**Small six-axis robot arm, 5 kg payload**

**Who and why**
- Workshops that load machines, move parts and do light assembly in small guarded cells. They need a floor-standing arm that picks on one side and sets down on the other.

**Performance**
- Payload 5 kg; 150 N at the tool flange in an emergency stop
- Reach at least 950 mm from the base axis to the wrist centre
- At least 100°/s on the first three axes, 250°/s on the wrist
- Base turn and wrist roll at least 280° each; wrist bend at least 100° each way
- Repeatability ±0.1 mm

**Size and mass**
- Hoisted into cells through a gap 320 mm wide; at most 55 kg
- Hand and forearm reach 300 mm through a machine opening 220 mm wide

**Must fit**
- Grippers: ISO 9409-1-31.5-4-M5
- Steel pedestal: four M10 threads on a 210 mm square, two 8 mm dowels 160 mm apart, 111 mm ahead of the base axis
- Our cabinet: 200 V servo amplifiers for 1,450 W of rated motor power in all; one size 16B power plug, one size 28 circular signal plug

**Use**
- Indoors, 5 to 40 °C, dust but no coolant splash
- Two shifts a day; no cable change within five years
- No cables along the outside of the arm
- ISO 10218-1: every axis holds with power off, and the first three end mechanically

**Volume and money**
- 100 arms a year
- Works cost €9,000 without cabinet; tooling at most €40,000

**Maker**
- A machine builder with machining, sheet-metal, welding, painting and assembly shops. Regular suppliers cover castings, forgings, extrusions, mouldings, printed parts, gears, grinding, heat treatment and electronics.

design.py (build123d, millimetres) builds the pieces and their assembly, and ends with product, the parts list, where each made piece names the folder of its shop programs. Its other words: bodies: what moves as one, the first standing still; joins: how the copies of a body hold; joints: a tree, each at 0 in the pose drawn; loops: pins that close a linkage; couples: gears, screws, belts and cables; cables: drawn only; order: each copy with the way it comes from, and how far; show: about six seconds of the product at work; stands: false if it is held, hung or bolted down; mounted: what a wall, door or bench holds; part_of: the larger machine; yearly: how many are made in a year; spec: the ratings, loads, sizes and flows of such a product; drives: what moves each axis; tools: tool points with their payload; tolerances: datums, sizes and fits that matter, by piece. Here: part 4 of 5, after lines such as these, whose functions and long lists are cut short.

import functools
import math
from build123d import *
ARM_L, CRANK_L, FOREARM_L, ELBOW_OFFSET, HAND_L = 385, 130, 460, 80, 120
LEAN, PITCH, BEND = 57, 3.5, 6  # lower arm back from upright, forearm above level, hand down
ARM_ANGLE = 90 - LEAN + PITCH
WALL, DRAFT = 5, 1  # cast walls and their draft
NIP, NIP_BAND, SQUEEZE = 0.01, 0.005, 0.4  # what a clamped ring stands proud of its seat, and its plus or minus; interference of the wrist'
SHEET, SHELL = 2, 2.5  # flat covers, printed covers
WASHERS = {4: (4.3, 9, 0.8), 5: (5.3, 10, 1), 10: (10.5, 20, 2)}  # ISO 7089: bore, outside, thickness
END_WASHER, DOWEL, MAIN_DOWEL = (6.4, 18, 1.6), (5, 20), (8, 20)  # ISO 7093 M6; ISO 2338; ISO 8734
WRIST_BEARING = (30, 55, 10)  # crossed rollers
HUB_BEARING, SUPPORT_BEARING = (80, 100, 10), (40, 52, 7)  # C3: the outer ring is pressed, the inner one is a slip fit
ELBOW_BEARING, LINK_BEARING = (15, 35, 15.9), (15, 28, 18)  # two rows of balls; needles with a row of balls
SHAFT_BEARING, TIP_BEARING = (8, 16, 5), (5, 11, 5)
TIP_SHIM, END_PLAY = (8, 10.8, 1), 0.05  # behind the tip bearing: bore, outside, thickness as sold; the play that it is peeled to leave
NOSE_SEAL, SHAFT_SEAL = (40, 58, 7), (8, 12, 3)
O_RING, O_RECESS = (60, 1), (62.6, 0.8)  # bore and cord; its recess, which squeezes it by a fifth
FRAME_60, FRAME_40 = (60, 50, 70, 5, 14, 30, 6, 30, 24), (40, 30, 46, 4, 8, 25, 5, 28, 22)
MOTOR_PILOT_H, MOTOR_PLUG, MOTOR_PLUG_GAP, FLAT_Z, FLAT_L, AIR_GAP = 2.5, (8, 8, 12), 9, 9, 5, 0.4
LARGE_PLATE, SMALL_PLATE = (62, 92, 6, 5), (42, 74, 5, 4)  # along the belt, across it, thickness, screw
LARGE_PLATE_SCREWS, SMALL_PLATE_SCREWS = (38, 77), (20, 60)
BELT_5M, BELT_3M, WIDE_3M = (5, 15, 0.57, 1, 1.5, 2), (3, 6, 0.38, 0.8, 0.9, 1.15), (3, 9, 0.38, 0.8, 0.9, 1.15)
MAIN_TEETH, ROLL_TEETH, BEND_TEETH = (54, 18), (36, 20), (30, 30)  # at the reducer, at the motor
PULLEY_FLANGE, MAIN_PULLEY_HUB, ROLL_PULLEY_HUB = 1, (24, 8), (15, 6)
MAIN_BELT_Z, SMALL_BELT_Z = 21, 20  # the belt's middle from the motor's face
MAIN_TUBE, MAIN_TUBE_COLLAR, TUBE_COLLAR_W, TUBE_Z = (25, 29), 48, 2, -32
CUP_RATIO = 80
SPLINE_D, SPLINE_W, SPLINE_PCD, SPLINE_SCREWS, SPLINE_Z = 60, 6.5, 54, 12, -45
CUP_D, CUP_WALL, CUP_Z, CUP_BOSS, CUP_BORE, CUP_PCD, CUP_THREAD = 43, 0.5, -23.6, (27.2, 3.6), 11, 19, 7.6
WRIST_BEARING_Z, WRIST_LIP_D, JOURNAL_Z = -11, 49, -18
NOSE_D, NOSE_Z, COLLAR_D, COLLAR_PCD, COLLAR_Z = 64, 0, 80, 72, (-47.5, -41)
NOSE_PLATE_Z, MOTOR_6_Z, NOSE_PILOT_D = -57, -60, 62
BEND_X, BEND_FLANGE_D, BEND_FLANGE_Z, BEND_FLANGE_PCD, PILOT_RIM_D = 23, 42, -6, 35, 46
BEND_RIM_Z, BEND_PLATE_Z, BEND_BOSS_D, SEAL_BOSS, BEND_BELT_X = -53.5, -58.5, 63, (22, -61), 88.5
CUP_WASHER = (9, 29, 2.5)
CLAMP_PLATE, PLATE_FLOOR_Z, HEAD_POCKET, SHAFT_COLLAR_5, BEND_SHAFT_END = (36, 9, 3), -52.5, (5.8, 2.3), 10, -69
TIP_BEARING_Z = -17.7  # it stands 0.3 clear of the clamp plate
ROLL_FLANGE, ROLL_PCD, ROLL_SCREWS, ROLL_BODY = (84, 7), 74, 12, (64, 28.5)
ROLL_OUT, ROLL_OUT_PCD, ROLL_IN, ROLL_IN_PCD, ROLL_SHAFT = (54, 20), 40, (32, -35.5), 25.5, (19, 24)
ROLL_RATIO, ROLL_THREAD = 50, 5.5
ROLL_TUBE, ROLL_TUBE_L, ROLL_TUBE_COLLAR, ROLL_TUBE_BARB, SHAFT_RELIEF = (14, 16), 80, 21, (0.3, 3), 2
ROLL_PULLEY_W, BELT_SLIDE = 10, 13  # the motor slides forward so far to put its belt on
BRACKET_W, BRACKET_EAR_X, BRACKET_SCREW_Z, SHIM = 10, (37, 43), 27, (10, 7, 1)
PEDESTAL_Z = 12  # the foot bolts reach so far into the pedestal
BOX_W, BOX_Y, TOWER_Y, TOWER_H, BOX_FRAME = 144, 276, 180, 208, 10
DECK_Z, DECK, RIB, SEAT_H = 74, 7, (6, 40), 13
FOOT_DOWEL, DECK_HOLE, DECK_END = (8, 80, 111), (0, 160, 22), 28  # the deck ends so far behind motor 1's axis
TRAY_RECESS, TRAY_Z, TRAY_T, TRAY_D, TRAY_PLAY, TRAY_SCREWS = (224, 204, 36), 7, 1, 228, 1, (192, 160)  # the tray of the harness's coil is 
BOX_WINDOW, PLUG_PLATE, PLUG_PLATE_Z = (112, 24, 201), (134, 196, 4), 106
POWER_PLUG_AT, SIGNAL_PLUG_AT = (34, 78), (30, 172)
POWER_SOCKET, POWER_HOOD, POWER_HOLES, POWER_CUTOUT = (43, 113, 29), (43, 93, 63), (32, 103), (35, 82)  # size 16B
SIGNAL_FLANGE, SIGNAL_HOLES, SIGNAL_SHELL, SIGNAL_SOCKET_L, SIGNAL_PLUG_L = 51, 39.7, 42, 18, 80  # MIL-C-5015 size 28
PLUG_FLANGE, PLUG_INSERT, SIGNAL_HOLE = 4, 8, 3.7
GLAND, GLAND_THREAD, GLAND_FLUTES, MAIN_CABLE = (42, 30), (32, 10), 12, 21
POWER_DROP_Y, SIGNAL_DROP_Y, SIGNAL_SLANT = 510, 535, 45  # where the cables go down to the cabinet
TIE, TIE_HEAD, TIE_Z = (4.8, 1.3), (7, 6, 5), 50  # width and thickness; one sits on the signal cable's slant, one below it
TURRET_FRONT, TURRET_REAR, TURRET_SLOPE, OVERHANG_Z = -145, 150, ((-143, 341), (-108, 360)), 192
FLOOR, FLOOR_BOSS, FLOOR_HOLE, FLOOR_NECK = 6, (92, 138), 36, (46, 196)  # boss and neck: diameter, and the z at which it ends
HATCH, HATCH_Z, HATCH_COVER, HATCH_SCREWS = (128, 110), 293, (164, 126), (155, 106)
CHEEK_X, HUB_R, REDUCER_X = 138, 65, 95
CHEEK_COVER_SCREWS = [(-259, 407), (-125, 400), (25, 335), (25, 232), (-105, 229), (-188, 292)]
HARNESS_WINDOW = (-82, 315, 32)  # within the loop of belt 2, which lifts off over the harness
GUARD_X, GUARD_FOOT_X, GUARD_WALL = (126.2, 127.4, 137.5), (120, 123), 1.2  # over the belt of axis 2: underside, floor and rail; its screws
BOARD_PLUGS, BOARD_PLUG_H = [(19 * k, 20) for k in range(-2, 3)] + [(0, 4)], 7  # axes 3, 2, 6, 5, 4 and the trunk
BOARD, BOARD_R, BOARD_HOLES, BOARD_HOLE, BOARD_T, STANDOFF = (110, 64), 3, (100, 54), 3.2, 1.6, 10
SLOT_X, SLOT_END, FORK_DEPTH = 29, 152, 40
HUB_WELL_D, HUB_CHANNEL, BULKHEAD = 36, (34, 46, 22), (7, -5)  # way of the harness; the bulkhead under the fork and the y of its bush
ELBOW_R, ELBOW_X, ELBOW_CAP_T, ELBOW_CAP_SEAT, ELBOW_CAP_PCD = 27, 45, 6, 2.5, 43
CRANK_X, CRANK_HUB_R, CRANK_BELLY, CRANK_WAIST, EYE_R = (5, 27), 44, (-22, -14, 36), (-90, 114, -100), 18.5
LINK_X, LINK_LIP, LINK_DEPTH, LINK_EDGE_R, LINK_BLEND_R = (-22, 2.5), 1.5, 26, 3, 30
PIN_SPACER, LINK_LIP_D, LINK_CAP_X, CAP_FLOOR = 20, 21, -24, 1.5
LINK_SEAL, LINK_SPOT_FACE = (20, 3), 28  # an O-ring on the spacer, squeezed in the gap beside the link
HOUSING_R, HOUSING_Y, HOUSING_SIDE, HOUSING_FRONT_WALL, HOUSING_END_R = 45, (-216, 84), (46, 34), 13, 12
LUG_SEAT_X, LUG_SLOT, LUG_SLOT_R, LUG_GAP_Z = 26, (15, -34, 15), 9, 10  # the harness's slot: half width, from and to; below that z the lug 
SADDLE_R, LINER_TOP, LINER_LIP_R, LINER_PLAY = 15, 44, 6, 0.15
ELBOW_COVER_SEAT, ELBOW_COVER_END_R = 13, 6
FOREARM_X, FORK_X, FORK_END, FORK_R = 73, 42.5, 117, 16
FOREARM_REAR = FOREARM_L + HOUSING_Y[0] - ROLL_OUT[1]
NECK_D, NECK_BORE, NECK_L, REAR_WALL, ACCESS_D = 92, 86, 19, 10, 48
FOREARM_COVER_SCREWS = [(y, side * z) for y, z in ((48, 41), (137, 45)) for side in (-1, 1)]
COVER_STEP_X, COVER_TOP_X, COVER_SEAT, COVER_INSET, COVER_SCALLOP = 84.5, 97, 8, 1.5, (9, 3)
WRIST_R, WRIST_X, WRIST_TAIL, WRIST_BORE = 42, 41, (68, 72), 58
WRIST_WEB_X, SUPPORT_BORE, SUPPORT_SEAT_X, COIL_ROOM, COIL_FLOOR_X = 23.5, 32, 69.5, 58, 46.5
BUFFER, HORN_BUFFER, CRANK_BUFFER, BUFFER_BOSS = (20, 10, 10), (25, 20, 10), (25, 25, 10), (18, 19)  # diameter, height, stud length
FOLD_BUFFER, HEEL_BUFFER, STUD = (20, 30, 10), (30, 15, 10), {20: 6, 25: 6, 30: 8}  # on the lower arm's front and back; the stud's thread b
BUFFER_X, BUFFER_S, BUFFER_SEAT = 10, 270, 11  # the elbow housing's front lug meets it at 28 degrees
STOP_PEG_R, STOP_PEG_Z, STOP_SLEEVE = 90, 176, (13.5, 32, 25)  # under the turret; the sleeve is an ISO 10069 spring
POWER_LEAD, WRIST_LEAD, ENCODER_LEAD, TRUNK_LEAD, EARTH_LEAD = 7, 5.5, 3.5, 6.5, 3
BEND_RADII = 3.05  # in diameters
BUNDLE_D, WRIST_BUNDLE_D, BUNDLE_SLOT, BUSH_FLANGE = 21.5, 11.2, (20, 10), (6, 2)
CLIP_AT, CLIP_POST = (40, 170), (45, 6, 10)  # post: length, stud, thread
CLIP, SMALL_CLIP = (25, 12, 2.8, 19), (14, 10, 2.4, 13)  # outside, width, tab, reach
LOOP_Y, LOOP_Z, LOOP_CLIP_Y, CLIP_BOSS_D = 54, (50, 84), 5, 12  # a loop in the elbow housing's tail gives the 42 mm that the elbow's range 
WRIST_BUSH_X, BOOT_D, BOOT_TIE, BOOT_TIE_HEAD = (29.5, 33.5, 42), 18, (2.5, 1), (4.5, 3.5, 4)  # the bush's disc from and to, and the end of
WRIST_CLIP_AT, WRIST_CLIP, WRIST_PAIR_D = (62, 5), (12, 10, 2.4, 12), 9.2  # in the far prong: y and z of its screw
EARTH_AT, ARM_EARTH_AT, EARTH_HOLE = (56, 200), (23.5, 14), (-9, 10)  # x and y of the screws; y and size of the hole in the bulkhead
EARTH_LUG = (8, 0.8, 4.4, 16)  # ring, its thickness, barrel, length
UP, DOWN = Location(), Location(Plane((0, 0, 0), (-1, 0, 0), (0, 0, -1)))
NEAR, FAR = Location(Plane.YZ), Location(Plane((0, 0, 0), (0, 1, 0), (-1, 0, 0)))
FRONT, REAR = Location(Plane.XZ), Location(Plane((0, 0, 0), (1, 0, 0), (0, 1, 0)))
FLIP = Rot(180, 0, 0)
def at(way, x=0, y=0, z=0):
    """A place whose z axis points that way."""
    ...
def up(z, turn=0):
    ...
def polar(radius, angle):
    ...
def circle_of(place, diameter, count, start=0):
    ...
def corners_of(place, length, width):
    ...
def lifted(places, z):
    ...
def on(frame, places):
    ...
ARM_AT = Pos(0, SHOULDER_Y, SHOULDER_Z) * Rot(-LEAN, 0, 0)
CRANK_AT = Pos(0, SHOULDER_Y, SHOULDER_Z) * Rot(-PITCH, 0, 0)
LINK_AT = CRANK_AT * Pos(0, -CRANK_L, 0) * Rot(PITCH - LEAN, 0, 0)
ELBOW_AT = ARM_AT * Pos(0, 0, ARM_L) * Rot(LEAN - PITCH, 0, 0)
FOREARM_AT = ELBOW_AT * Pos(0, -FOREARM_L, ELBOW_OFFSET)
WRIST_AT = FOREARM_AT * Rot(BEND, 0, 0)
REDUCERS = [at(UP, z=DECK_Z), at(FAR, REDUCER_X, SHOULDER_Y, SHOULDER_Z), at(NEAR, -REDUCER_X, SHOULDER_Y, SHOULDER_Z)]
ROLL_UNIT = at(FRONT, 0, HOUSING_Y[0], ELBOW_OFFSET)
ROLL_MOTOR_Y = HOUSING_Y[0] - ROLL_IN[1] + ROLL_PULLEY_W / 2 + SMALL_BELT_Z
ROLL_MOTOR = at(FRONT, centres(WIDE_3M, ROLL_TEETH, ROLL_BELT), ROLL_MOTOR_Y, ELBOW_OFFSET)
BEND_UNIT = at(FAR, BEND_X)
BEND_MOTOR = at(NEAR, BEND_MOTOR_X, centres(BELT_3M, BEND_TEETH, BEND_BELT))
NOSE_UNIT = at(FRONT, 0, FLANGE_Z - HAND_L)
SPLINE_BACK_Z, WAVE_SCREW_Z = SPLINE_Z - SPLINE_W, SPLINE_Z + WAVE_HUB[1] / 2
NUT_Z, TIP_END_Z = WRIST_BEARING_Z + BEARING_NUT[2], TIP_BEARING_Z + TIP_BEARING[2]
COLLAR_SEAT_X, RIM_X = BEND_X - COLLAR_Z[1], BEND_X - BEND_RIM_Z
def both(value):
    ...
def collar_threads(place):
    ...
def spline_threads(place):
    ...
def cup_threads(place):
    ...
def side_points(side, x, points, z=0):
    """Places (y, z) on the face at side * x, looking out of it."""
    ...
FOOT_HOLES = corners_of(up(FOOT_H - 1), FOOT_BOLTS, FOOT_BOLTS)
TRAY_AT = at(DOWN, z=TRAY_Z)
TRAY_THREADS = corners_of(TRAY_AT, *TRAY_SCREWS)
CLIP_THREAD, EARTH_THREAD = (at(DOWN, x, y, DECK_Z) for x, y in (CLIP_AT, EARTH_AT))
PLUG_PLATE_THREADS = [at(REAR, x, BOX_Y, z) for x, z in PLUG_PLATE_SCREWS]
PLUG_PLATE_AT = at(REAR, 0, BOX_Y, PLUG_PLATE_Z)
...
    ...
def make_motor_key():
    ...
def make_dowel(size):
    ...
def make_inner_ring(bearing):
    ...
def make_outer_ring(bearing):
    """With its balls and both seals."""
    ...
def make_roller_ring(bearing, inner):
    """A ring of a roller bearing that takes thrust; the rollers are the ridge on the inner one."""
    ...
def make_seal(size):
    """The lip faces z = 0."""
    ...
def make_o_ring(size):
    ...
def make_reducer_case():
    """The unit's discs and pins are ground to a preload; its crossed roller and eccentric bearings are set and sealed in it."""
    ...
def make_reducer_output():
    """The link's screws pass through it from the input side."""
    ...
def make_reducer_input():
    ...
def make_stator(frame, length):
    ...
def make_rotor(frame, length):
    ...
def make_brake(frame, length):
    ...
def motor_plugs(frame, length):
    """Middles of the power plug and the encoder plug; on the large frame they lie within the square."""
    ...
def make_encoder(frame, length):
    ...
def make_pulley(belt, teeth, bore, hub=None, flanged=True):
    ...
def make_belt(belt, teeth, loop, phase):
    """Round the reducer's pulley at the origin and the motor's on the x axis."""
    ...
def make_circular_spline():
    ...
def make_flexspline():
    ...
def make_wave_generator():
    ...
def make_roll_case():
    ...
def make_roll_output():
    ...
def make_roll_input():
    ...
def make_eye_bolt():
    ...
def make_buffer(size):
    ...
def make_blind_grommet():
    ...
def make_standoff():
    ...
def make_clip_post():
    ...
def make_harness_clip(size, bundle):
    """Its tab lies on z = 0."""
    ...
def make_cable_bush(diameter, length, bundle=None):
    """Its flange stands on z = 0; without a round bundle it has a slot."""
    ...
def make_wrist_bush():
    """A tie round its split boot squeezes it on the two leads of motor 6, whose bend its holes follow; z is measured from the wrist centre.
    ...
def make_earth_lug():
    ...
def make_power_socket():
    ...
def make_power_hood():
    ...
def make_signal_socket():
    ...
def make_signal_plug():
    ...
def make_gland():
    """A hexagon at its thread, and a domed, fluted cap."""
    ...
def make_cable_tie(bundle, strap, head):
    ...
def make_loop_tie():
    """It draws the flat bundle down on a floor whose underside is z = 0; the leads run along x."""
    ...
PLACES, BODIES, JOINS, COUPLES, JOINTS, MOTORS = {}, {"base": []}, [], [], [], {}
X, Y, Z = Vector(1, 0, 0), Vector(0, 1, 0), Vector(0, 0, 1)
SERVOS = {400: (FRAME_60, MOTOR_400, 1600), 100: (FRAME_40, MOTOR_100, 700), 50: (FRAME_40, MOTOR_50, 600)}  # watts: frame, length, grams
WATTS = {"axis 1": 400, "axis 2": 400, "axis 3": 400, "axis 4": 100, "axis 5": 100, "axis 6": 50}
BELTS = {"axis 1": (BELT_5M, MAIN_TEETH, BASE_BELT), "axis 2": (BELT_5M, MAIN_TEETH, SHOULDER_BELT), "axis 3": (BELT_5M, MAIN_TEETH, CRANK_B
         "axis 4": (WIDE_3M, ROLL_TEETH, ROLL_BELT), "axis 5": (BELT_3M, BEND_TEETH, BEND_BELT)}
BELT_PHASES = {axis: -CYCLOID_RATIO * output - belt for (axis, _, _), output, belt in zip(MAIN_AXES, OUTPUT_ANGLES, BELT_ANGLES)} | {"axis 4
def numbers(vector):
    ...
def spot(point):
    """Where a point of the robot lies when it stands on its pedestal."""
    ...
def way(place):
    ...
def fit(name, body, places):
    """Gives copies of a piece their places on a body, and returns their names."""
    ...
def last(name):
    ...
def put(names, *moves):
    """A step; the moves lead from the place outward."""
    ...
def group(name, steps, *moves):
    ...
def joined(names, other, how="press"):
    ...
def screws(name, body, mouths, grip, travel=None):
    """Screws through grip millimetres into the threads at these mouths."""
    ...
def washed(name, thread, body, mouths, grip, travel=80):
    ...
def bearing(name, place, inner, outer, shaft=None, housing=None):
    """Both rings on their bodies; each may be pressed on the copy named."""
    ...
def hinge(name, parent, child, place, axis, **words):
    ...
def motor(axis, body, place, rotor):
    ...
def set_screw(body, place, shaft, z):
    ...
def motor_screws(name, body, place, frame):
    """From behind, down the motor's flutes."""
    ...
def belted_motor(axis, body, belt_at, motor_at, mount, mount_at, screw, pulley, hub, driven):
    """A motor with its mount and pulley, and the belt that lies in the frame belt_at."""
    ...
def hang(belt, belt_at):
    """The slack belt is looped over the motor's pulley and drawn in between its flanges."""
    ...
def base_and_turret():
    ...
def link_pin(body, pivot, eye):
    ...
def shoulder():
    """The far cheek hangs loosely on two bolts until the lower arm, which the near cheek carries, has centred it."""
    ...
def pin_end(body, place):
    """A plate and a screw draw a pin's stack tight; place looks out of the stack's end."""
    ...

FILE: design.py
def linkage():
    liner = put(fit("Elbow liner", "elbow", ELBOW_AT), X * -50) + put(fit("Elbow tube", "elbow", ELBOW_PIVOT * up(-LUG_SLOT[0])), X * 50)
    built = put(fit("Elbow housing", "elbow", ELBOW_AT), Z * 50) + link_pin("elbow", LINK_PIVOTS[1], "Elbow housing-1") + group("elbow liner", liner, way(ELBOW_AT) * -90)
    steps = group("elbow housing", built, Z * 150)
    for side, place in ((1, ELBOW_PIVOT), (-1, ELBOW_PIVOT * FLIP)):
        steps += put(fit("Elbow spacer", "elbow", place * up(LUG_SEAT_X)), X * side * 60) + put(fit("Elbow shim", "elbow", place * up(ELBOW_SHIM_X)), X * side * 60)
        steps += put(bearing("Elbow bearing", place * up(ELBOW_BEARING_X - ELBOW_BEARING[2]), "elbow", "lower arm", housing="Lower arm-1"), X * side * 60)
    steps += put(fit("Elbow pin", "elbow", ELBOW_PIVOT * up(ELBOW_BEARING_X)), X * 120) + pin_end("elbow", ELBOW_PIVOT * FLIP * up(ELBOW_BEARING_X))
    for face in on(ARM_AT, ELBOW_FACES):
        steps += put(fit("Elbow cap", "lower arm", face), way(face) * 60) + screws("Screw M3x8", "lower arm", circle_of(face, ELBOW_CAP_PCD, 4, 45), ELBOW_CAP_SEAT)
    link = fit("Link", "link", LINK_AT * at(NEAR, LINK_X[0]) * up(0, 90))
    pivots = list(zip(("crank", "elbow"), LINK_PIVOTS))
    for body, pivot in pivots:
        steps += put(fit("Link spacer", body, pivot * up(LINK_X[1] - LINK_LIP)), X * -160) + put(fit("Link seal", body, pivot * up((LINK_X[1] + CRANK_X[0]) / 2)), X * -160)
    steps += put(link, X * -6, way(ARM_AT * FRONT) * 2, X * -200)  # its empty eyes leave it room to pass the far hub
    for body, pivot in pivots:
        steps += put(bearing("Link bearing", pivot * up(LINK_BEARING_X), body, "link", housing=link[0]), X * -160)  # both rows of balls face the same way, against the push of the O-rings
        steps += pin_end(body, pivot * up(LINK_BEARING_X) * FLIP) + put(joined(fit("Link cap", "link", pivot * up(LINK_CAP_X)), link[0]), X * -160)
    return steps


def roll():
    unit, motor_at = ELBOW_AT * ROLL_UNIT, ELBOW_AT * ROLL_MOTOR
    out, rear, belt_at = way(unit), unit * up(ROLL_IN[1]), unit * up(HOUSING_Y[0] - ROLL_MOTOR_Y + SMALL_BELT_Z)
    hinge("axis 4 input", "elbow", "axis 4 input", unit, out)
    reducer = fit("Roll reducer case", "elbow", unit) + fit("Roll reducer output", "forearm", unit) + fit("Roll reducer input", "axis 4 input", unit)
    COUPLES.append({"follows": "axis 4 input", "drive": "axis 4", "ratio": -ROLL_RATIO, "between": [reducer[2], reducer[1]], "unit": True})
    pulley = fit("Roll pulley", "axis 4 input", rear * up(-ROLL_PULLEY_W))
    built = put(reducer, out * 50) + put(pulley, out * -30) + screws("Screw M3x14", "axis 4 input", circle_of(rear * FLIP, ROLL_IN_PCD, 6), ROLL_PULLEY_W)
    steps = group("axis 4 reducer", built, out * 80) + screws("Screw M3x12", "elbow", circle_of(unit, ROLL_PCD, ROLL_SCREWS), ROLL_FLANGE[1])
    built, belt = belted_motor("axis 4", "elbow", belt_at, motor_at * up(0, 90), "Roll motor bracket", motor_at, "Screw M4x14", "Roll motor pulley", ROLL_PULLEY_HUB, pulley[0])
    ears = on(ELBOW_AT, BRACKET_THREADS)
    steps += group("axis 4 motor", built + hang(belt, belt_at), out * -BELT_SLIDE, X * 100)  # the belt slides on to the reducer's pulley, which has no flange
    steps += put(fit("Shim", "elbow", ears), out * -BELT_SLIDE, X * 40) + screws("Screw M3x14", "elbow", ears, SHIM[2] + BRACKET_EAR_X[1] - BRACKET_EAR_X[0])
    clip = ELBOW_AT * LOOP_CLIP
    steps += put(fit("Loop clip", "elbow", clip), X * 80) + screws("Screw M5x12", "elbow", [clip], SMALL_CLIP[2], 80)
    forearm, inside = fit("Forearm", "forearm", FOREARM_AT), unit * up(ROLL_OUT[1] + REAR_WALL)
    steps += put(forearm, out * 60) + screws("Screw M3x14", "forearm", circle_of(inside, ROLL_OUT_PCD, ROLL_SCREWS), 0, 290)
    liner = joined(fit("Roll tube", "forearm", inside * FLIP), forearm[0], "snap")
    steps += put(liner, out * 350) + put(joined(fit("Roll bush", "forearm", inside * up(TUBE_COLLAR_W)), liner[0]), out * 290)
    return steps + put(joined(fit("Blind grommet", "forearm", FOREARM_AT * at(FRONT, 0, FORK_END)), forearm[0], "snap"), out * 190)


def output_end(name, flange, unit, turned, case, output, tip=None):
    """A cup set's case with its bearing, flange and flexspline; the circular spline slides over the cup while it is still round."""
    out = way(unit)
    shell, journal = fit(name, case, unit), fit(flange, output, turned)
    steps = put(shell, out * 50) + put(bearing("Wrist bearing", unit * up(WRIST_BEARING_Z - WRIST_BEARING[2]), output, case, journal[0], shell[0]), out * 50)
    steps += put(fit("Bearing nut", case, unit * up(WRIST_BEARING_Z)), out * 50) + put(journal, out * 40)
    if tip:
        steps += put(fit("Tip shim", output, turned * up(TIP_END_Z + END_PLAY)), out * -50) + put(bearing("Tip bearing", unit * up(TIP_BEARING_Z), tip, output), out * -50)
    steps += put(fit("Clamp plate", output, turned), out * -50) + put(fit("Flexspline", output, turned), out * -50)
    steps += put(fit("Cup washer", output, turned * up(CUP_Z - CUP_BOSS[1]) * FLIP), out * -50)
    steps += screws("Screw M5x18", output, cup_threads(turned * up(CUP_Z) * FLIP), CUP_BOSS[1] + CUP_WASHER[2])
    steps += put(fit("Circular spline", case, unit), out * -50) + screws("Screw M3x12", case, spline_threads(unit * up(SPLINE_Z) * FLIP), SPLINE_W)
    return steps + put(fit("O-ring", case, unit * up(COLLAR_Z[0] - O_RECESS[1] / 2)), out * -50)


def wave_generator(axis, unit, shaft):
    """It is fixed on its shaft, and enters last, turning slowly, a cup that already sits in its ring."""
    steps = put(fit("Wave generator", shaft, unit), way(unit) * 60)
    COUPLES.append({"follows": shaft, "drive": axis, "ratio": -CUP_RATIO, "between": [last("Wave generator"), last("Flexspline")], "unit": True})
    return steps + set_screw(shaft, unit, FRAME_40[4], WAVE_SCREW_Z)


def shaft_seal(body, unit, lip_z, plate, side):
    """Its lip faces the grease."""
    return put(joined(fit("Shaft seal", body, unit * up(lip_z) * FLIP), plate), way(unit) * side * 30)

def bend():
    unit, shaft = FOREARM_AT * BEND_UNIT, "axis 5 input"
    hinge(shaft, "forearm", shaft, unit, X)
    steps = put(fit("Wrist housing", "wrist", WRIST_AT), way(FOREARM_AT * FRONT) * 150)
    steps += group("axis 5 output", output_end("Bend case", "Bend flange", unit, WRIST_AT * BEND_UNIT, "forearm", "wrist", shaft), X * 90)
    steps += screws("Screw M3x10", "wrist", circle_of(WRIST_AT * at(FAR, WRIST_WEB_X), BEND_FLANGE_PCD, 6, 30), 0, 130)
    plate, spindle = fit("Bend plate", "forearm", unit), fit("Bend shaft", shaft, unit)
    built = put(plate, X * 30) + put(bearing("Shaft bearing", unit * up(PLATE_FLOOR_Z - SHAFT_BEARING[2]), shaft, "forearm", spindle[0], plate[0]), X * -30)
    built += put(spindle, X * -40) + shaft_seal("forearm", unit, SEAL_BOSS[1] + SHAFT_SEAL[2], plate[0], -1) + wave_generator("axis 5", unit, shaft)
    steps += group("axis 5 input", built, X * 70) + screws("Screw M4x20", "forearm", collar_threads(FOREARM_AT * at(NEAR, COLLAR_SEAT_X)), RIM_X - COLLAR_SEAT_X)
    belt_at, motor_at = FOREARM_AT * at(NEAR, BEND_BELT_X), FOREARM_AT * BEND_MOTOR
    pulley = fit("Bend pulley", shaft, belt_at)
    steps += put(pulley, X * 30) + set_screw(shaft, belt_at, SHAFT_BEARING[0], 0)
    built, belt = belted_motor("axis 5", "forearm", belt_at, motor_at * up(0, -90), "Small motor plate", motor_at, "Screw M4x10", "Bend motor pulley", None, pulley[0])
    steps += group("axis 5 motor", built + hang(belt, belt_at), X * 140)  # the belt slides on to the bend pulley, which has no flange
    return steps + washed("Screw M4x12", 4, "forearm", corners_of(motor_at, *SMALL_PLATE_SCREWS), SMALL_PLATE[2])


def hand():
    unit, far = WRIST_AT * NOSE_UNIT, FOREARM_AT * FAR
    out, motor_at = way(unit), unit * up(MOTOR_6_Z, 90)
    nose = output_end("Nose", "Tool flange", unit, unit, "wrist", "flange")
    nose += put(joined(fit("Nose seal", "wrist", unit * up(NOSE_Z - NOSE_SEAL[2])), last("Nose")), out * 30)
    built = put(motor("axis 6", "wrist", motor_at, unit * up(MOTOR_6_Z)), out * -50) + put(fit("Nose plate", "wrist", unit), out * 50)
    built += shaft_seal("wrist", unit, PLATE_FLOOR_Z, last("Nose plate"), 1)
    built += motor_screws("Screw M4x10", "wrist", motor_at, FRAME_40) + wave_generator("axis 6", unit, "axis 6 rotor")
    steps = group("nose", nose + group("axis 6 motor", built, out * -60), out * 130)
    steps += screws("Screw M4x25", "wrist", collar_threads(WRIST_AT * WRIST_FACE), COLLAR_Z[1] - NOSE_PLATE_Z)
    steps += put(joined(fit("Wrist bush", "wrist", WRIST_AT * FAR), "Wrist housing-1"), X * -70)
    tie = fit("Boot tie", "wrist", WRIST_AT * FAR * up(WRIST_BUSH_X[2] - BOOT_TIE_HEAD[2] / 2))
    steps += [{"put": joined(tie, "Wrist bush-1", "clamp"), "in_place": "tied"}]
    steps += put(bearing("Support bearing", far * up(WRIST_X - SUPPORT_BEARING[2]), "forearm", "wrist", housing="Wrist housing-1"), X * -70)
    steps += put(fit("Support plug", "forearm", far), X * -70) + screws("Screw M4x16", "forearm", collar_threads(far * up(SUPPORT_SEAT_X)), RIM_X - SUPPORT_SEAT_X)
    clip = FOREARM_AT * WRIST_CLIP_THREAD
    return steps + put(fit("Wrist clip", "forearm", clip), X * -70) + screws("Screw M5x12", "forearm", [clip], WRIST_CLIP[2])


def covers():
    steps = []
    for side, face in ((1, NEAR), (-1, FAR)):
        place = FOREARM_AT * at(face, side * FOREARM_X)
        steps += put(fit("Forearm cover", "forearm", place), X * side * 50) + screws("Screw M3x14", "forearm", on(FOREARM_AT, side_points(side, FOREARM_X, FOREARM_COVER_SCREWS)), COVER_SEAT)
        steps += screws("Screw M3x10", "forearm", cover_thread(place), COVER_SEAT)
        steps += put(fit("Cheek cover", "turret", at(NEAR, side * (CHEEK_X + SHEET / 2) - SHEET / 2)), X * side * 30)
        steps += screws("Button screw M4x8", "turret", side_points(side, CHEEK_X, CHEEK_COVER_SCREWS), SHEET)
    steps += put(fit("Elbow cover", "elbow", ELBOW_AT * at(NEAR, HOUSING_SIDE[0], z=ELBOW_OFFSET)), X * 80) + screws("Screw M3x20", "elbow", on(ELBOW_AT, ELBOW_COVER_THREADS), ELBOW_COVER_SEAT)
    steps += put(fit("Top cap", "elbow", ELBOW_AT * TOP_CAP_AT), Z * 60) + screws("Button screw M3x6", "elbow", on(ELBOW_AT, TOP_THREADS), SHEET)
    built = put(fit("Hatch cover", "turret", HATCH_AT), Y * 20) + put(fit("Standoff", "turret", corners_of(HATCH_AT * FLIP, *BOARD_HOLES)), Y * -20)
    built += screws("Button screw M3x6", "turret", corners_of(HATCH_AT, *BOARD_HOLES), SHEET)
    built += put(fit("Encoder board", "turret", BOARD_AT), Y * -20) + screws("Screw M3x6", "turret", corners_of(BOARD_AT, *BOARD_HOLES), BOARD_T)
    return steps + group("hatch", built, Y * 170) + screws("Screw M4x8", "turret", corners_of(HATCH_AT, *HATCH_SCREWS), SHEET)


def plugs():
    power, signal = PLUG_PLATE_AT * POWER_AT, PLUG_PLATE_AT * SIGNAL_AT
    steps = put(fit("Plug plate", "base", PLUG_PLATE_AT), Y * 30) + screws("Button screw M4x10", "base", PLUG_PLATE_THREADS, PLUG_PLATE[2])
    steps += put(fit("Power socket", "base", power) + fit("Signal socket", "base", signal), Y * 30)
    for thread, places in PLUG_THREADS.items():
        steps += screws(f"Screw M{thread}x8", "base", on(PLUG_PLATE_AT, places), PLUG_FLANGE)
    steps += put(fit("Power hood", "base", power * up(POWER_SOCKET[2])) + fit("Signal plug", "base", signal * up(SIGNAL_SOCKET_L)), Y * 40)
    steps += put(fit("Cable gland", "base", GLANDS), Y * 40)
    x, z = SIGNAL_PLUG_AT
    ties = [Pos(x, SIGNAL_DROP_Y - SIGNAL_SLANT / 2, z - SIGNAL_SLANT / 2) * Rot(45, 0, 0), Pos(x, SIGNAL_DROP_Y, TIE_Z)]
    return steps + [{"put": fit("Cable tie", "base", ties), "in_place": "tied"}]


def coil_tray():
    return put(fit("Coil tray", "base", TRAY_AT), Z * -60) + screws("Button screw M4x8", "base", TRAY_THREADS, TRAY_T)


def on_site():
    """The pedestal's plate shuts the base's box, which is open from below until now."""
    steps = []
    for side, holes in zip(both(1), (FOOT_HOLES[:2], FOOT_HOLES[2:])):
        for name, z in (("Washer M10", 0), ("Screw M10x35", WASHERS[10][2])):
            steps += put(fit(name, "base", lifted(holes, z)), Z * 45, X * side * 80)
    return steps


GLANDS = [PLUG_PLATE_AT * POWER_AT * up(POWER_SOCKET[2] + POWER_HOOD[2]), PLUG_PLATE_AT * SIGNAL_AT * up(SIGNAL_SOCKET_L + SIGNAL_PLUG_L)]
hinge("axis 1", "base", "turret", REDUCERS[0], Z, range=[-160, 160])
hinge("axis 2", "turret", "lower arm", ARM_AT, X, range=[LEAN - 60, LEAN + 80], after={"axis 3": ARM_ANGLE - 145})  # 60 degrees back to 80 forward
hinge("axis 3", "lower arm", "elbow", ELBOW_AT, X, range=[ARM_ANGLE - 150, ARM_ANGLE - 30])  # 150 to 30 degrees between the arms
hinge("crank", "turret", "crank", CRANK_AT, X)  # motor 3 turns it by the sum of axes 2 and 3, which the controller keeps under 99 degrees; its buffer stands at 101
hinge("crank pin", "crank", "link", LINK_AT, X)
hinge("axis 4", "elbow", "forearm", ELBOW_AT * ROLL_UNIT, way(ELBOW_AT * ROLL_UNIT), range=[-160, 160])
hinge("axis 5", "forearm", "wrist", WRIST_AT, X, range=[-120 - BEND, 120 - BEND])
hinge("axis 6", "wrist", "flange", WRIST_AT * NOSE_UNIT, way(WRIST_AT * NOSE_UNIT), range=[-360, 360])
ORDER = base_and_turret() + shoulder() + linkage() + roll() + bend() + hand() + covers() + plugs() + coil_tray() + on_site()


# ---------------------------------------------------------------- harness
# Belt 1 is changed over couplings under the deck, belt 4 over couplings behind the elbow cover; the leads are drawn unbroken
# Between its clamps the bundle runs in a braided sleeve, in the loop of axis 2 in three thin ones; they are left out
# Every lead that passes a joint is robot cable, made for constant flexing and for a twist of 360 degrees a metre each way

LEADS = [WRIST_LEAD, ENCODER_LEAD] * 3 + [EARTH_LEAD]  # side by side: axes 6, 5 and 4, and the lower arm's earth
POWER_ROW, ENCODER_ROW, LEAD_GAP = 1.9, -2.7, 0.1
LANES = [((k // 2 - 1) * (lead + LEAD_GAP), row) for k, (lead, row) in enumerate([(WRIST_LEAD, POWER_ROW), (ENCODER_LEAD, ENCODER_ROW)] * 3)]
LANES.append((2 * (ENCODER_LEAD + LEAD_GAP), ENCODER_ROW))
TUBE_LANES, RING_R = [(-2.8, 0), (0, -3.6), (2.8, 0), (0, 3.6)], 7.2  # through axis 4; round the trunk through axis 1
CHEEK_LANE_X = GUARD_X[1] - ENCODER_ROW + ENCODER_LEAD / 2 + LEAD_GAP / 2
ARM_LANE_X, ELBOW_LANE_Y, COVER_LANE_X = sum(HUB_CHANNEL[:2]) / 2, -SADDLE_R - BUNDLE_SLOT[1] / 2, -FOREARM_X - WRIST_CLIP[0] / 2
WELL_LANE_Y, WELL_LANE_S, EARTH_LANE_X = 6, (250, 290, 325), 33  # in the lower arm the bundle passes behind the fold buffer's well, the earth lead beside it
BASE_LANE_Z, TURRET_LANE_Z = DECK_Z - CLIP_POST[0] - CLIP[0] / 2, 226

# Axis 1 winds and unwinds a flat coil of one and a half turns, which lies free on its tray between the harness clip and the tube; the next clamp is the turret's bush
# Its corners: x, y and radius; the radius with which it rises into the tube. The leads are laid up round the trunk, but drawn side by side
BASE_COIL = [(CLIP_AT[0] - CLIP[3], 138, 60), (-98, 19, 80), (-98, -98, 80), (56, -98, 73), (56, 42, 63), (-68, 42, 60), (-68, -69, 33), (0, -69, 33)]
BASE_COIL_RISE = 34
# Axis 2 bends a free loop, which lies in the guard between its tie and the trumpet's, as three nested pairs of leads
# Its corners: y, z, radius, and the gap that opens between the pairs; its last corner, on the trumpet's middle line: distance from the axis, radius
SHOULDER_LOOP = [(HARNESS_WINDOW[0], 243, 36, 0), (-3, 243, 36, 6), (-3, 336, 50, 6), (-100, 336, 80, 0)]
SHOULDER_LOOP_END, TUBE_BEND, TUBE_LANE_SHIFT = (73, 38), BEND_RADII * WRIST_LEAD - POWER_ROW, 3

# Slack coils, each between two clamps, wind and unwind with axes 4 and 5; they are laid in sixths of a turn
# Axis 4: 500 mm of all four leads, from the loop's clip to the roll bush. Radius, first angle, y from and to, sixths; the corners before and after it
ROLL_COIL, ROLL_COIL_X = (19.5, 150, -62, -119, 11), -12
ROLL_COIL_IN, ROLL_COIL_OUT = [(0, -9, 4), (12, -26, 4), (-1, -42, 33)], [(-35, -122, 6), (-18, -135, -23), (0, -151, 0)]
# Axis 5: 440 mm of motor 6's power lead with 390 of its encoder lead inside, from the wrist bush to the wrist clip. The same, outward from the wrist centre
BEND_COILS = [(20, 180, 75, 89, 13), (14.5, 0, 73, 89, 16)]
BEND_COILS_IN = [[(4.5, 270, 48), (10, 320, 58), (27, 20, 73), (32, 105, 74)], [(4.5, 90, 55), (8, 140, 63), (15, 210, 71), (18, 290, 72)]]  # radius, angle, height


def cable(diameter, *corners, finish="black rubber"):
    """Straight runs between corners (body, point), joined by bends of three diameters; a slack corner adds its own radius, and starts on the body before it."""
    points = [Vector(corner[1]) for corner in corners]
    runs = [(b - a).normalized() for a, b in zip(points, points[1:])]
    through = [(corners[0][0], points[0], runs[0])]
    for (body, _, *radius), point, before, after in zip(corners[1:], points[1:], runs, runs[1:]):
        tangent = (radius[0] if radius else BEND_RADII * diameter) * math.tan(math.radians(before.get_angle(after)) / 2)
        if tangent < 1.5:
            through.append((body, point, (before + after).normalized()))
        else:
            through += [(through[-1][0] if radius else body, point - before * tangent, before), (body, point + after * tangent, after)]
    through.append((corners[-1][0], points[-1], runs[-1]))
    return {"d": diameter, "finish": finish, "through": [[body, spot(point), numbers(heading)] for body, point, heading in through]}


def run(body, frame, *points):
    return [(body, (frame * Pos(point)).position) for point in points]


def coil(radius, angle, start, end, sixths):
    """The corners of a helix about z."""
    return [Vector(*polar(radius / math.cos(math.pi / 6), angle + 60 * k), start + (end - start) * k / sixths) for k in range(sixths + 1)]


def beside(corners, offset):
    """The inner corners of a lead that keeps its place in a bundle, which has these corners."""
    corners = [Vector(corner) for corner in corners]
    points = [corners[0] + offset]
    for before, corner, after in zip(corners, corners[1:], corners[2:]):
        heading = (corner - before).normalized()
        mitre = heading + (after - corner).normalized()
        points.append(points[-1] + heading * (corner - points[-1]).dot(mitre) / heading.dot(mitre))
    return points[1:]


def slack(start, bends, end, offset):
    """The corners (body, point, radius) of a lead that keeps its place in a bundle, which makes these bends between two points."""
    middle, corners = [Vector(start), *[Vector(point) for _, point, _ in bends], Vector(end)], []
    for (body, _, radius), point, before, corner, after in zip(bends, beside(middle, offset), middle, middle[1:], middle[2:]):
        heading, onward = (corner - before).normalized(), (after - corner).normalized()
        inward = (onward - heading * onward.dot(heading)).normalized()
        corners.append((body, point, radius - (point - corner).dot(inward)))
    return corners


def motor_port(axis, plug, body, lead, end=1):
    """The last two points of a lead: outward from a large motor, along a small one."""
    frame, length, _ = SERVOS[WATTS[axis]]
    middle = motor_plugs(frame, length)[plug]
    out, face = (Y, MOTOR_PLUG[1] / 2) if frame is FRAME_60 else (Z * end, MOTOR_PLUG[2] / 2)
    return run(body, MOTORS[axis][1], middle + out * (face + BEND_RADII * lead + 0.5), middle + out * face)


def from_below(axis, plug, lane_z):
    """From a level lane up into a plug of motor 2 or 3."""
    body, port = motor_port(axis, plug, "turret", 0)[1]
    return [(body, Vector(port.X, port.Y, lane_z)), (body, port)]


def base_coil(u=0, v=0):
    """From the clip round the tray and up into the tube; u and v are the lead's place in the clip."""
    bends = [("base", (x, y, BASE_LANE_Z), radius) for x, y, radius in BASE_COIL + [(0, 0, BASE_COIL_RISE)]]
    return slack((BASE_COIL[0][0], CLIP_AT[1], BASE_LANE_Z), bends, (0, 0, TURRET_LANE_Z), Vector(u, 0, v))


def up_axis_1(station, top=TURRET_LANE_Z):
    """A lead from the power socket, through the clip, the coil and the hollow axis into the turret; the coil's last half turn brings it to the other side of the bundle."""
    u, v = polar(RING_R, 60 * station)
    x, z = POWER_PLUG_AT[0] - u, POWER_PLUG_AT[1] - 28 - v
    return (run("base", UP, (x, SOCKET_Y, z), (x, SOCKET_Y - 15, z), (BASE_COIL[0][0] - u, CLIP_AT[1] + 25, BASE_LANE_Z - v)) + base_coil(-u, -v)
            + run("turret", UP, (u, v, top + v)))


def from_board(k, reach=60):
    x, y = BOARD_PLUGS[k]
    return run("turret", BOARD_AT, (x, y, BOARD_T + BOARD_PLUG_H), (x, y, reach))


def up_the_arm(k):
    """From the turret through the near cheek, round the loop in the pulley's guard and through the trumpet and axis 2 into the lower arm's beam."""
    (u, v), pair, (reach, last_radius) = LANES[k], min(k % len(LANES) // 2, 2) - 1, SHOULDER_LOOP_END
    bends = [("turret", (CHEEK_LANE_X, *HARNESS_WINDOW[:2]), TUBE_BEND)] + [("turret", (CHEEK_LANE_X, y - pair * gap, z), radius) for y, z, radius, gap in SHOULDER_LOOP]
    bends += [("lower arm", (TRUMPET_AT * Pos(x, 0, CHEEK_LANE_X)).position, radius) for x, radius in ((reach, last_radius), (-TUBE_LANE_SHIFT, TUBE_BEND))]
    corners = run("turret", UP, (52 + u, -60, TURRET_LANE_Z + 10 + v)) + run("turret", HARNESS_AT, (u, v, 54))
    corners += slack(HARNESS_AT.position, bends, (TRUMPET_AT * Pos(-TUBE_LANE_SHIFT, 0)).position, Vector(0, u, v))
    return corners + run("lower arm", ARM_AT, (ARM_LANE_X + v, -u, v), (ARM_LANE_X + v, -u, SLOT_END))


def over_the_elbow(k):
    """Past the buffer's well, through the bulkhead's bush and the elbow's liner into the loop."""
    u, v = LANES[k]
    corners = run("lower arm", ARM_AT, *[(u, WELL_LANE_Y + v, s) for s in WELL_LANE_S[:2]])
    corners += run("lower arm", ARM_AT, (u, BULKHEAD[1] + v, WELL_LANE_S[2]), (u, BULKHEAD[1] + v, ARM_L - FORK_DEPTH + BUSH_FLANGE[1]))
    return corners + run("elbow", ELBOW_AT, (u, ELBOW_LANE_Y + v, -8.5 - v / 2), (u, ELBOW_LANE_Y + v, LOOP_Z[0] - v), (u, LOOP_Y + v, LOOP_Z[0] - v))


def to_the_wrist(k):
    """Through the loop's clip, its coil and axis 4 to motor 5, or on under the far cover and through a second coil to motor 6."""
    (u, v), plug, mouth = TUBE_LANES[k], 1 - k % 2, FOREARM_REAR - REAR_WALL
    helix = [(ROLL_COIL_X + turn.X, turn.Z, turn.Y) for turn in coil(*ROLL_COIL)]
    bundle = [(0, LOOP_Y, LOOP_Z[1] - ELBOW_OFFSET), *ROLL_COIL_IN, *helix, *ROLL_COIL_OUT, (0, HOUSING_Y[0], 0)]
    corners = run("elbow", ELBOW_AT, (u, LOOP_Y + LANES[k][1], LOOP_Z[1] + v)) + run("elbow", ELBOW_AT * up(ELBOW_OFFSET), *beside(bundle, Vector(u, 0, v)))
    corners += run("forearm", FOREARM_AT, (u, mouth, v))
    if k > 1:
        port = motor_port("axis 5", plug, "forearm", LEADS[k])[1]
        inside = (FOREARM_AT.inverse() * Pos(port[1])).position
        return corners + run("forearm", FOREARM_AT, (u, inside.Y, inside.Z)) + [port]
    port = motor_port("axis 6", plug, "wrist", LEADS[k])[1]
    inside = (WRIST_AT.inverse() * Pos(port[1])).position
    (y, z), top, lane = WRIST_CLIP_AT, -BEND_COILS[k][3], WRIST_CLIP[3] + math.copysign(WRIST_PAIR_D - LEADS[k] - LEAD_GAP, inside.Z) / 2
    corners += run("forearm", FOREARM_AT, (u, mouth - 19, v), (COVER_LANE_X, mouth - 19, inside.Z), (COVER_LANE_X, y + WRIST_CLIP[1], z + lane),
                   (COVER_LANE_X, y - WRIST_CLIP[1], z + lane), (top, COIL_ROOM / 2, z + lane))
    turns = [(*polar(radius, angle), height) for radius, angle, height in BEND_COILS_IN[k]] + coil(*BEND_COILS[k])
    corners += run("forearm", WRIST_AT * FAR, *turns[::-1])
    return corners + run("wrist", WRIST_AT, (inside.X, 0, inside.Z)) + [port]


def to_motor_4(k):
    corner, port = motor_port("axis 4", 1 - k % 2, "elbow", LEADS[k], -1)
    (u, v), inside = LANES[k], (ELBOW_AT.inverse() * Pos(port[1])).position
    return run("elbow", ELBOW_AT, (u, LOOP_Y + v, inside.Z)) + [corner, port]


def to_a_small_motor(k):
    return up_the_arm(k) + over_the_elbow(k) + (to_motor_4(k) if k > 3 else to_the_wrist(k))


def to_lug(body, thread, reach):
    return run(body, thread, *((0, EARTH_LUG[3] + more, EARTH_LUG[2] / 2) for more in (reach, 0)))


def harness():
    (power_x, power_z), (signal_x, signal_z), (hole_x, hole_y, _) = POWER_PLUG_AT, SIGNAL_PLUG_AT, DECK_HOLE
    power, signal = motor_port("axis 1", 0, "base", POWER_LEAD), motor_port("axis 1", 1, "base", ENCODER_LEAD)
    leads = [cable(POWER_LEAD, *run("base", UP, (power_x + 10, SOCKET_Y, power_z + 30), (power[0][1].X, power[0][1].Y, power_z + 30)), *power),
             cable(ENCODER_LEAD, *run("base", UP, (signal[0][1].X, SOCKET_Y, signal[0][1].Z)), *signal),
             cable(TRUNK_LEAD, *run("base", UP, (signal_x + 6, SOCKET_Y, signal_z - 12), (signal_x + 6, TOWER_Y + 4, signal_z - 12), (hole_x, hole_y, signal_z - 45),
                                    (hole_x, hole_y, BASE_LANE_Z), (hole_x, BASE_COIL[0][1] - BASE_COIL[0][0] + hole_x, BASE_LANE_Z)), *base_coil()[1:],
                   *run("turret", UP, (0, 0, TURRET_LANE_Z), (0, TURRET_REAR - STANDOFF - 80, TURRET_LANE_Z)), *from_board(-1, 80)[::-1]),
             cable(POWER_LEAD, *up_axis_1(3, TURRET_LANE_Z - 16), *from_below("axis 2", 1, TURRET_LANE_Z + 16)),
             cable(POWER_LEAD, *up_axis_1(4, TURRET_LANE_Z + 12), *from_below("axis 3", 0, TURRET_LANE_Z + 6))]
    ways = [from_below("axis 3", 1, TURRET_LANE_Z + 18), from_below("axis 2", 0, TURRET_LANE_Z + 18)] + [to_a_small_motor(k) for k in (1, 3, 5)]
    for k, rest in enumerate(ways):
        start = from_board(k)
        leads.append(cable(ENCODER_LEAD, *start, ("turret", Vector(start[1][1].X, start[1][1].Y, TURRET_LANE_Z + 18)), *rest))
    leads += [cable(WRIST_LEAD, *up_axis_1(station), *to_a_small_motor(k)) for station, k in ((5, 0), (0, 2), (1, 4))]
    base_earth = run("base", UP, (power_x + 12, SOCKET_Y, power_z - 18), (power_x + 12, SOCKET_Y - 16, power_z - 18)) + to_lug("base", EARTH_THREAD, 14)
    rise = BEND_RADII * EARTH_LEAD + 0.5
    arm_earth = up_axis_1(2) + up_the_arm(-1) + run("lower arm", ARM_AT, (EARTH_LANE_X, EARTH_HOLE[0], BUFFER_S))
    arm_earth += run("lower arm", ARM_AT * ARM_EARTH, (0, EARTH_LUG[3] + rise, -FORK_DEPTH)) + to_lug("lower arm", ARM_AT * ARM_EARTH, rise)
    leads += [cable(EARTH_LEAD, *corners, finish="green and yellow plastic") for corners in (base_earth, arm_earth)]
    power_drop = run("base", UP, (power_x, POWER_DROP_Y, power_z), (power_x, POWER_DROP_Y, -PEDESTAL_Z))
    signal_drop = run("base", UP, (signal_x, SIGNAL_DROP_Y - SIGNAL_SLANT, signal_z), (signal_x, SIGNAL_DROP_Y, signal_z - SIGNAL_SLANT), (signal_x, SIGNAL_DROP_Y, -PEDESTAL_Z))
    return leads + [cable(MAIN_CABLE, ("base", gland.position), *drop) for gland, drop in zip(GLANDS, (power_drop, signal_drop))]


def copies(name, piece):
    return [up(PEDESTAL_Z) * place * piece for place in PLACES[name]]


if __name__ == "__main__":
    assembly = Compound(children=[
        *copies("Base", make_base()),  # Base
        *copies("Turret", make_turret()),  # Turret
        *copies("Near cheek", make_near_cheek()),  # Near cheek
        *copies("Far cheek", make_far_cheek()),  # Far cheek
        *copies("Lower arm", make_lower_arm()),  # Lower arm
        *copies("Elbow housing", make_elbow_housing()),  # Elbow housing
        *copies("Forearm", make_forearm()),  # Forearm
        *copies("Wrist housing", make_wrist_housing()),  # Wrist housing
        *copies("Crank", make_crank()),  # Crank
        *copies("Link", make_link()),  # Link
        *copies("Long hub", make_long_hub()),  # Long hub
        *copies("Stop pin", make_stop_pin()),  # Stop pin
        *copies("Main tube", make_main_tube()),  # Main tube
        *copies("Roll tube", make_roll_tube()),  # Roll tube
        *copies("Elbow liner", make_elbow_liner()),  # Elbow liner
        *copies("Pulley guard", make_pulley_guard()),  # Pulley guard
        *copies("Cable trumpet", make_cable_trumpet()),  # Cable trumpet
        *copies("Coil tray", make_coil_tray()),  # Coil tray
        *copies("Main pulley", make_main_pulley()),  # Main pulley
        *copies("Roll pulley", make_roll_pulley()),  # Roll pulley
        *copies("Large motor plate", make_large_motor_plate()),  # Large motor plate
        *copies("Small motor plate", make_small_motor_plate()),  # Small motor plate
        *copies("Roll motor bracket", make_roll_motor_bracket()),  # Roll motor bracket
        *copies("Link pin", make_link_pin()),  # Link pin
        *copies("Elbow pin", make_elbow_pin()),  # Elbow pin
        *copies("End plate", make_end_plate()),  # End plate
        *copies("Elbow tube", make_elbow_tube()),  # Elbow tube
        *copies("Link spacer", make_link_spacer()),  # Link spacer
        *copies("Elbow spacer", make_elbow_spacer()),  # Elbow spacer
        *copies("Link cap", make_link_cap()),  # Link cap
        *copies("Elbow cap", make_elbow_cap()),  # Elbow cap
        *copies("Nose", make_nose()),  # Nose
        *copies("Bend case", make_bend_case()),  # Bend case
        *copies("Bearing nut", make_bearing_nut()),  # Bearing nut
        *copies("Tool flange", make_tool_flange()),  # Tool flange

        *copies("Bend flange", make_bend_flange()),  # Bend flange
        *copies("Clamp plate", make_clamp_plate()),  # Clamp plate
        *copies("Cup washer", make_cup_washer()),  # Cup washer
        *copies("Nose plate", make_nose_plate()),  # Nose plate
        *copies("Bend plate", make_bend_plate()),  # Bend plate
        *copies("Bend shaft", make_bend_shaft()),  # Bend shaft
        *copies("Support plug", make_support_plug()),  # Support plug
        *copies("Cheek cover", make_cheek_cover()),  # Cheek cover
        *copies("Hatch cover", make_hatch_cover()),  # Hatch cover
        *copies("Top cap", make_top_cap()),  # Top cap
        *copies("Plug plate", make_plug_plate()),  # Plug plate
        *copies("Forearm cover", make_forearm_cover()),  # Forearm cover
        *copies("Elbow cover", make_elbow_cover()),  # Elbow cover
        *copies("Encoder board", make_encoder_board()),  # Encoder board
        *copies("Motor 400 W stator", make_stator(*SERVOS[400][:2])),  # Motor 400 W stator
        *copies("Motor 400 W rotor", make_rotor(*SERVOS[400][:2])),  # Motor 400 W rotor
        *copies("Motor 400 W brake", make_brake(*SERVOS[400][:2])),  # Motor 400 W brake
        *copies("Motor 400 W encoder", make_encoder(*SERVOS[400][:2])),  # Motor 400 W encoder
        *copies("Motor 100 W stator", make_stator(*SERVOS[100][:2])),  # Motor 100 W stator
        *copies("Motor 100 W rotor", make_rotor(*SERVOS[100][:2])),  # Motor 100 W rotor
        *copies("Motor 100 W brake", make_brake(*SERVOS[100][:2])),  # Motor 100 W brake
        *copies("Motor 100 W encoder", make_encoder(*SERVOS[100][:2])),  # Motor 100 W encoder
        *copies("Motor 50 W stator", make_stator(*SERVOS[50][:2])),  # Motor 50 W stator
        *copies("Motor 50 W rotor", make_rotor(*SERVOS[50][:2])),  # Motor 50 W rotor
        *copies("Motor 50 W brake", make_brake(*SERVOS[50][:2])),  # Motor 50 W brake
        *copies("Motor 50 W encoder", make_encoder(*SERVOS[50][:2])),  # Motor 50 W encoder
        *copies("Motor key", make_motor_key()),  # Motor key
        *copies("Main reducer case", make_reducer_case()),  # Main reducer case
        *copies("Main reducer output", make_reducer_output()),  # Main reducer output
        *copies("Main reducer input", make_reducer_input()),  # Main reducer input
        *copies("Circular spline", make_circular_spline()),  # Circular spline
        *copies("Flexspline", make_flexspline()),  # Flexspline
        *copies("Wave generator", make_wave_generator()),  # Wave generator
        *copies("Roll reducer case", make_roll_case()),  # Roll reducer case
        *copies("Roll reducer output", make_roll_output()),  # Roll reducer output
        *copies("Roll reducer input", make_roll_input()),  # Roll reducer input
        *copies("Belt of axis 1", make_belt(*BELTS["axis 1"], BELT_PHASES["axis 1"])),  # Belt of axis 1
        *copies("Belt of axis 2", make_belt(*BELTS["axis 2"], BELT_PHASES["axis 2"])),  # Belt of axis 2
        *copies("Belt of axis 3", make_belt(*BELTS["axis 3"], BELT_PHASES["axis 3"])),  # Belt of axis 3
        *copies("Belt of axis 4", make_belt(*BELTS["axis 4"], BELT_PHASES["axis 4"])),  # Belt of axis 4
        *copies("Belt of axis 5", make_belt(*BELTS["axis 5"], BELT_PHASES["axis 5"])),  # Belt of axis 5
        *copies("Main motor pulley", make_pulley(BELT_5M, MAIN_TEETH[1], FRAME_60[4], MAIN_PULLEY_HUB)),  # Main motor pulley
        *copies("Roll motor pulley", make_pulley(WIDE_3M, ROLL_TEETH[1], FRAME_40[4], ROLL_PULLEY_HUB)),  # Roll motor pulley
        *copies("Bend pulley", make_pulley(BELT_3M, BEND_TEETH[0], SHAFT_BEARING[0], flanged=False)),  # Bend pulley
        *copies("Bend motor pulley", make_pulley(BELT_3M, BEND_TEETH[1], FRAME_40[4])),  # Bend motor pulley
        *copies("Wrist bearing inner ring", make_roller_ring(WRIST_BEARING, True)),  # Wrist bearing inner ring
        *copies("Wrist bearing outer ring", make_roller_ring(WRIST_BEARING, False)),  # Wrist bearing outer ring
        *copies("Hub bearing inner ring", make_inner_ring(HUB_BEARING)),  # Hub bearing inner ring
        *copies("Hub bearing outer ring", make_outer_ring(HUB_BEARING)),  # Hub bearing outer ring
        *copies("Support bearing inner ring", make_inner_ring(SUPPORT_BEARING)),  # Support bearing inner ring
        *copies("Support bearing outer ring", make_outer_ring(SUPPORT_BEARING)),  # Support bearing outer ring
        *copies("Elbow bearing inner ring", make_inner_ring(ELBOW_BEARING)),  # Elbow bearing inner ring
        *copies("Elbow bearing outer ring", make_outer_ring(ELBOW_BEARING)),  # Elbow bearing outer ring
        *copies("Link bearing inner ring", make_roller_ring(LINK_BEARING, True)),  # Link bearing inner ring
        *copies("Link bearing outer ring", make_roller_ring(LINK_BEARING, False)),  # Link bearing outer ring
        *copies("Shaft bearing inner ring", make_inner_ring(SHAFT_BEARING)),  # Shaft bearing inner ring
        *copies("Shaft bearing outer ring", make_outer_ring(SHAFT_BEARING)),  # Shaft bearing outer ring
        *copies("Tip bearing inner ring", make_inner_ring(TIP_BEARING)),  # Tip bearing inner ring
        *copies("Tip bearing outer ring", make_outer_ring(TIP_BEARING)),  # Tip bearing outer ring
        *copies("Tip shim", make_tip_shim()),  # Tip shim
        *copies("Elbow shim", make_elbow_shim()),  # Elbow shim
        *copies("Shaft seal", make_seal(SHAFT_SEAL)),  # Shaft seal
        *copies("Nose seal", make_seal(NOSE_SEAL)),  # Nose seal
        *copies("O-ring", make_o_ring(O_RING)),  # O-ring
        *copies("Link seal", make_o_ring(LINK_SEAL)),  # Link seal
        *copies("Eye bolt", make_eye_bolt()),  # Eye bolt
        *copies("Buffer", make_buffer(BUFFER)),  # Buffer
        *copies("Horn buffer", make_buffer(HORN_BUFFER)),  # Horn buffer
        *copies("Crank buffer", make_buffer(CRANK_BUFFER)),  # Crank buffer
        *copies("Fold buffer", make_buffer(FOLD_BUFFER)),  # Fold buffer
        *copies("Heel buffer", make_buffer(HEEL_BUFFER)),  # Heel buffer
        *copies("Stop sleeve", ring_of(*STOP_SLEEVE, lead_in=1)),  # Stop sleeve
        *copies("Blind grommet", make_blind_grommet()),  # Blind grommet
        *copies("Standoff", make_standoff()),  # Standoff
        *copies("Clip post", make_clip_post()),  # Clip post
        *copies("Harness clip", make_harness_clip(CLIP, BUNDLE_D)),  # Harness clip
        *copies("Loop clip", make_harness_clip(SMALL_CLIP, WRIST_BUNDLE_D)),  # Loop clip
        *copies("Wrist clip", make_harness_clip(WRIST_CLIP, WRIST_PAIR_D)),  # Wrist clip
        *copies("Earth lug", make_earth_lug()),  # Earth lug
        *copies("Round clamp bush", make_cable_bush(FLOOR_HOLE, 14, BUNDLE_D)),  # Round clamp bush
        *copies("Trunk bush", make_cable_bush(DECK_HOLE[2], DECK, TRUNK_LEAD)),  # Trunk bush
        *copies("Flat clamp bush", make_cable_bush(HARNESS_WINDOW[2], 2 * WALL)),  # Flat clamp bush
        *copies("Roll bush", make_cable_bush(ROLL_TUBE[0], REAR_WALL, WRIST_BUNDLE_D)),  # Roll bush
        *copies("Wrist bush", make_wrist_bush()),  # Wrist bush
        *copies("Power socket", make_power_socket()),  # Power socket
        *copies("Power hood", make_power_hood()),  # Power hood
        *copies("Signal socket", make_signal_socket()),  # Signal socket
        *copies("Signal plug", make_signal_plug()),  # Signal plug
        *copies("Cable gland", make_gland()),  # Cable gland
        *copies("Cable tie", make_cable_tie(MAIN_CABLE, TIE, TIE_HEAD)),  # Cable tie
        *copies("Boot tie", make_cable_tie(BOOT_D - SQUEEZE, BOOT_TIE, BOOT_TIE_HEAD)),  # Boot tie
        *copies("Loop tie", make_loop_tie()),  # Loop tie
        *copies("Dowel", make_dowel(DOWEL)),  # Dowel
        *copies("Main dowel", make_dowel(MAIN_DOWEL)),  # Main dowel
        *copies("Shim", make_shim()),  # Shim
        *copies("End washer", make_washer(END_WASHER)),  # End washer
        *copies("Washer M4", make_washer(WASHERS[4])),  # Washer M4
        *copies("Washer M5", make_washer(WASHERS[5])),  # Washer M5
        *copies("Washer M10", make_washer(WASHERS[10])),  # Washer M10
        *copies("Screw M3x6", make_cap_screw(3, 6)),  # Screw M3x6
        *copies("Screw M3x8", make_cap_screw(3, 8)),  # Screw M3x8
        *copies("Screw M3x10", make_cap_screw(3, 10)),  # Screw M3x10
        *copies("Screw M3x12", make_cap_screw(3, 12)),  # Screw M3x12
        *copies("Screw M3x14", make_cap_screw(3, 14)),  # Screw M3x14
        *copies("Screw M3x20", make_cap_screw(3, 20)),  # Screw M3x20
        *copies("Screw M4x8", make_cap_screw(4, 8)),  # Screw M4x8
        *copies("Screw M4x10", make_cap_screw(4, 10)),  # Screw M4x10
        *copies("Screw M4x12", make_cap_screw(4, 12)),  # Screw M4x12
        *copies("Screw M4x14", make_cap_screw(4, 14)),  # Screw M4x14
        *copies("Screw M4x16", make_cap_screw(4, 16)),  # Screw M4x16
        *copies("Screw M4x20", make_cap_screw(4, 20)),  # Screw M4x20
        *copies("Screw M4x25", make_cap_screw(4, 25)),  # Screw M4x25
        *copies("Screw M4x30", make_cap_screw(4, 30)),  # Screw M4x30
        *copies("Screw M5x12", make_cap_screw(5, 12)),  # Screw M5x12
        *copies("Screw M5x16", make_cap_screw(5, 16)),  # Screw M5x16
        *copies("Screw M5x18", make_cap_screw(5, 18)),  # Screw M5x18
        *copies("Screw M6x25", make_cap_screw(6, 25)),  # Screw M6x25
        *copies("Screw M6x65", make_cap_screw(6, 65)),  # Screw M6x65
        *copies("Screw M6x120", make_cap_screw(6, 120)),  # Screw M6x120
        *copies("Screw M10x35", make_cap_screw(10, 35)),  # Screw M10x35
        *copies("Button screw M3x6", make_button_screw(3, 6)),  # Button screw M3x6
        *copies("Button screw M4x8", make_button_screw(4, 8)),  # Button screw M4x8
        *copies("Button screw M4x10", make_button_screw(4, 10)),  # Button screw M4x10
        *copies("Button screw M6x12", make_button_screw(6, 12)),  # Button screw M6x12
        *copies("Countersunk screw M6x20", make_sunk_screw(6, 20)),  # Countersunk screw M6x20
        *copies("Set screw M3x4", make_set_screw(3, 4)),  # Set screw M3x4
        *copies("Set screw M4x5", make_set_screw(4, 5)),  # Set screw M4x5
    ])


# ---------------------------------------------------------------- the product

CREAM, BLUE, NATURAL = "#e6e1cd paint", "#1c2848 paint", "#d9d0b0 plastic"
MADE = {  # material and finish: pieces
    ("aluminium A356", BLUE): ["Base", "Wrist housing"],
    ("aluminium A356", CREAM): ["Turret", "Near cheek", "Far cheek", "Lower arm", "Elbow housing", "Forearm"],
    ("aluminium 6061-T6", BLUE): ["Crank", "Link", "Link cap"],
    ("aluminium 6061-T6", "aluminium"): ["Main pulley", "Roll pulley", "Large motor plate", "Small motor plate", "Roll motor bracket", "Bend plate", "Nose plate"],
    ("aluminium 6061-T6", "#2a2d2a paint"): ["Elbow cap"],
    ("aluminium 7075-T6", "black anodised aluminium"): ["Long hub"],
    ("aluminium 7075-T6", "aluminium"): ["Support plug"],
    ("aluminium 5052-H32", CREAM): ["Cheek cover", "Hatch cover", "Top cap"],
    ("aluminium 5052-H32", BLUE): ["Plug plate"],
    ("alloy steel 42CrMo4", "steel"): ["Link pin", "Elbow pin", "End plate"],
    ("steel C45", "steel"): ["Link spacer", "Elbow spacer", "Elbow tube", "Bend case", "Bearing nut", "Bend flange", "Clamp plate", "Bend shaft"],
    ("mild steel S235", "steel"): ["Cup washer", "Stop pin"],
    ("stainless steel 303", "stainless steel"): ["Nose", "Tool flange"],
    ("acetal (POM)", "white plastic"): ["Main tube", "Roll tube"],
    ("PA12", CREAM): ["Forearm cover", "Elbow cover"],
    ("PA12", "white plastic"): ["Elbow liner", "Pulley guard", "Cable trumpet"],
    ("PP", "white plastic"): ["Coil tray"],
    ("FR4", "green"): ["Encoder board"],
}
SCREW_STANDARDS = {"Screw": "ISO4762", "Button screw": "ISO7380", "Countersunk screw": "ISO10642", "Set screw": "ISO4026", "Washer": "ISO7089"}


def bought(name, grams, material="steel", finish="steel", **words):
    return {"bought": name, "material": material, "finish": finish, "grams": grams, **words}
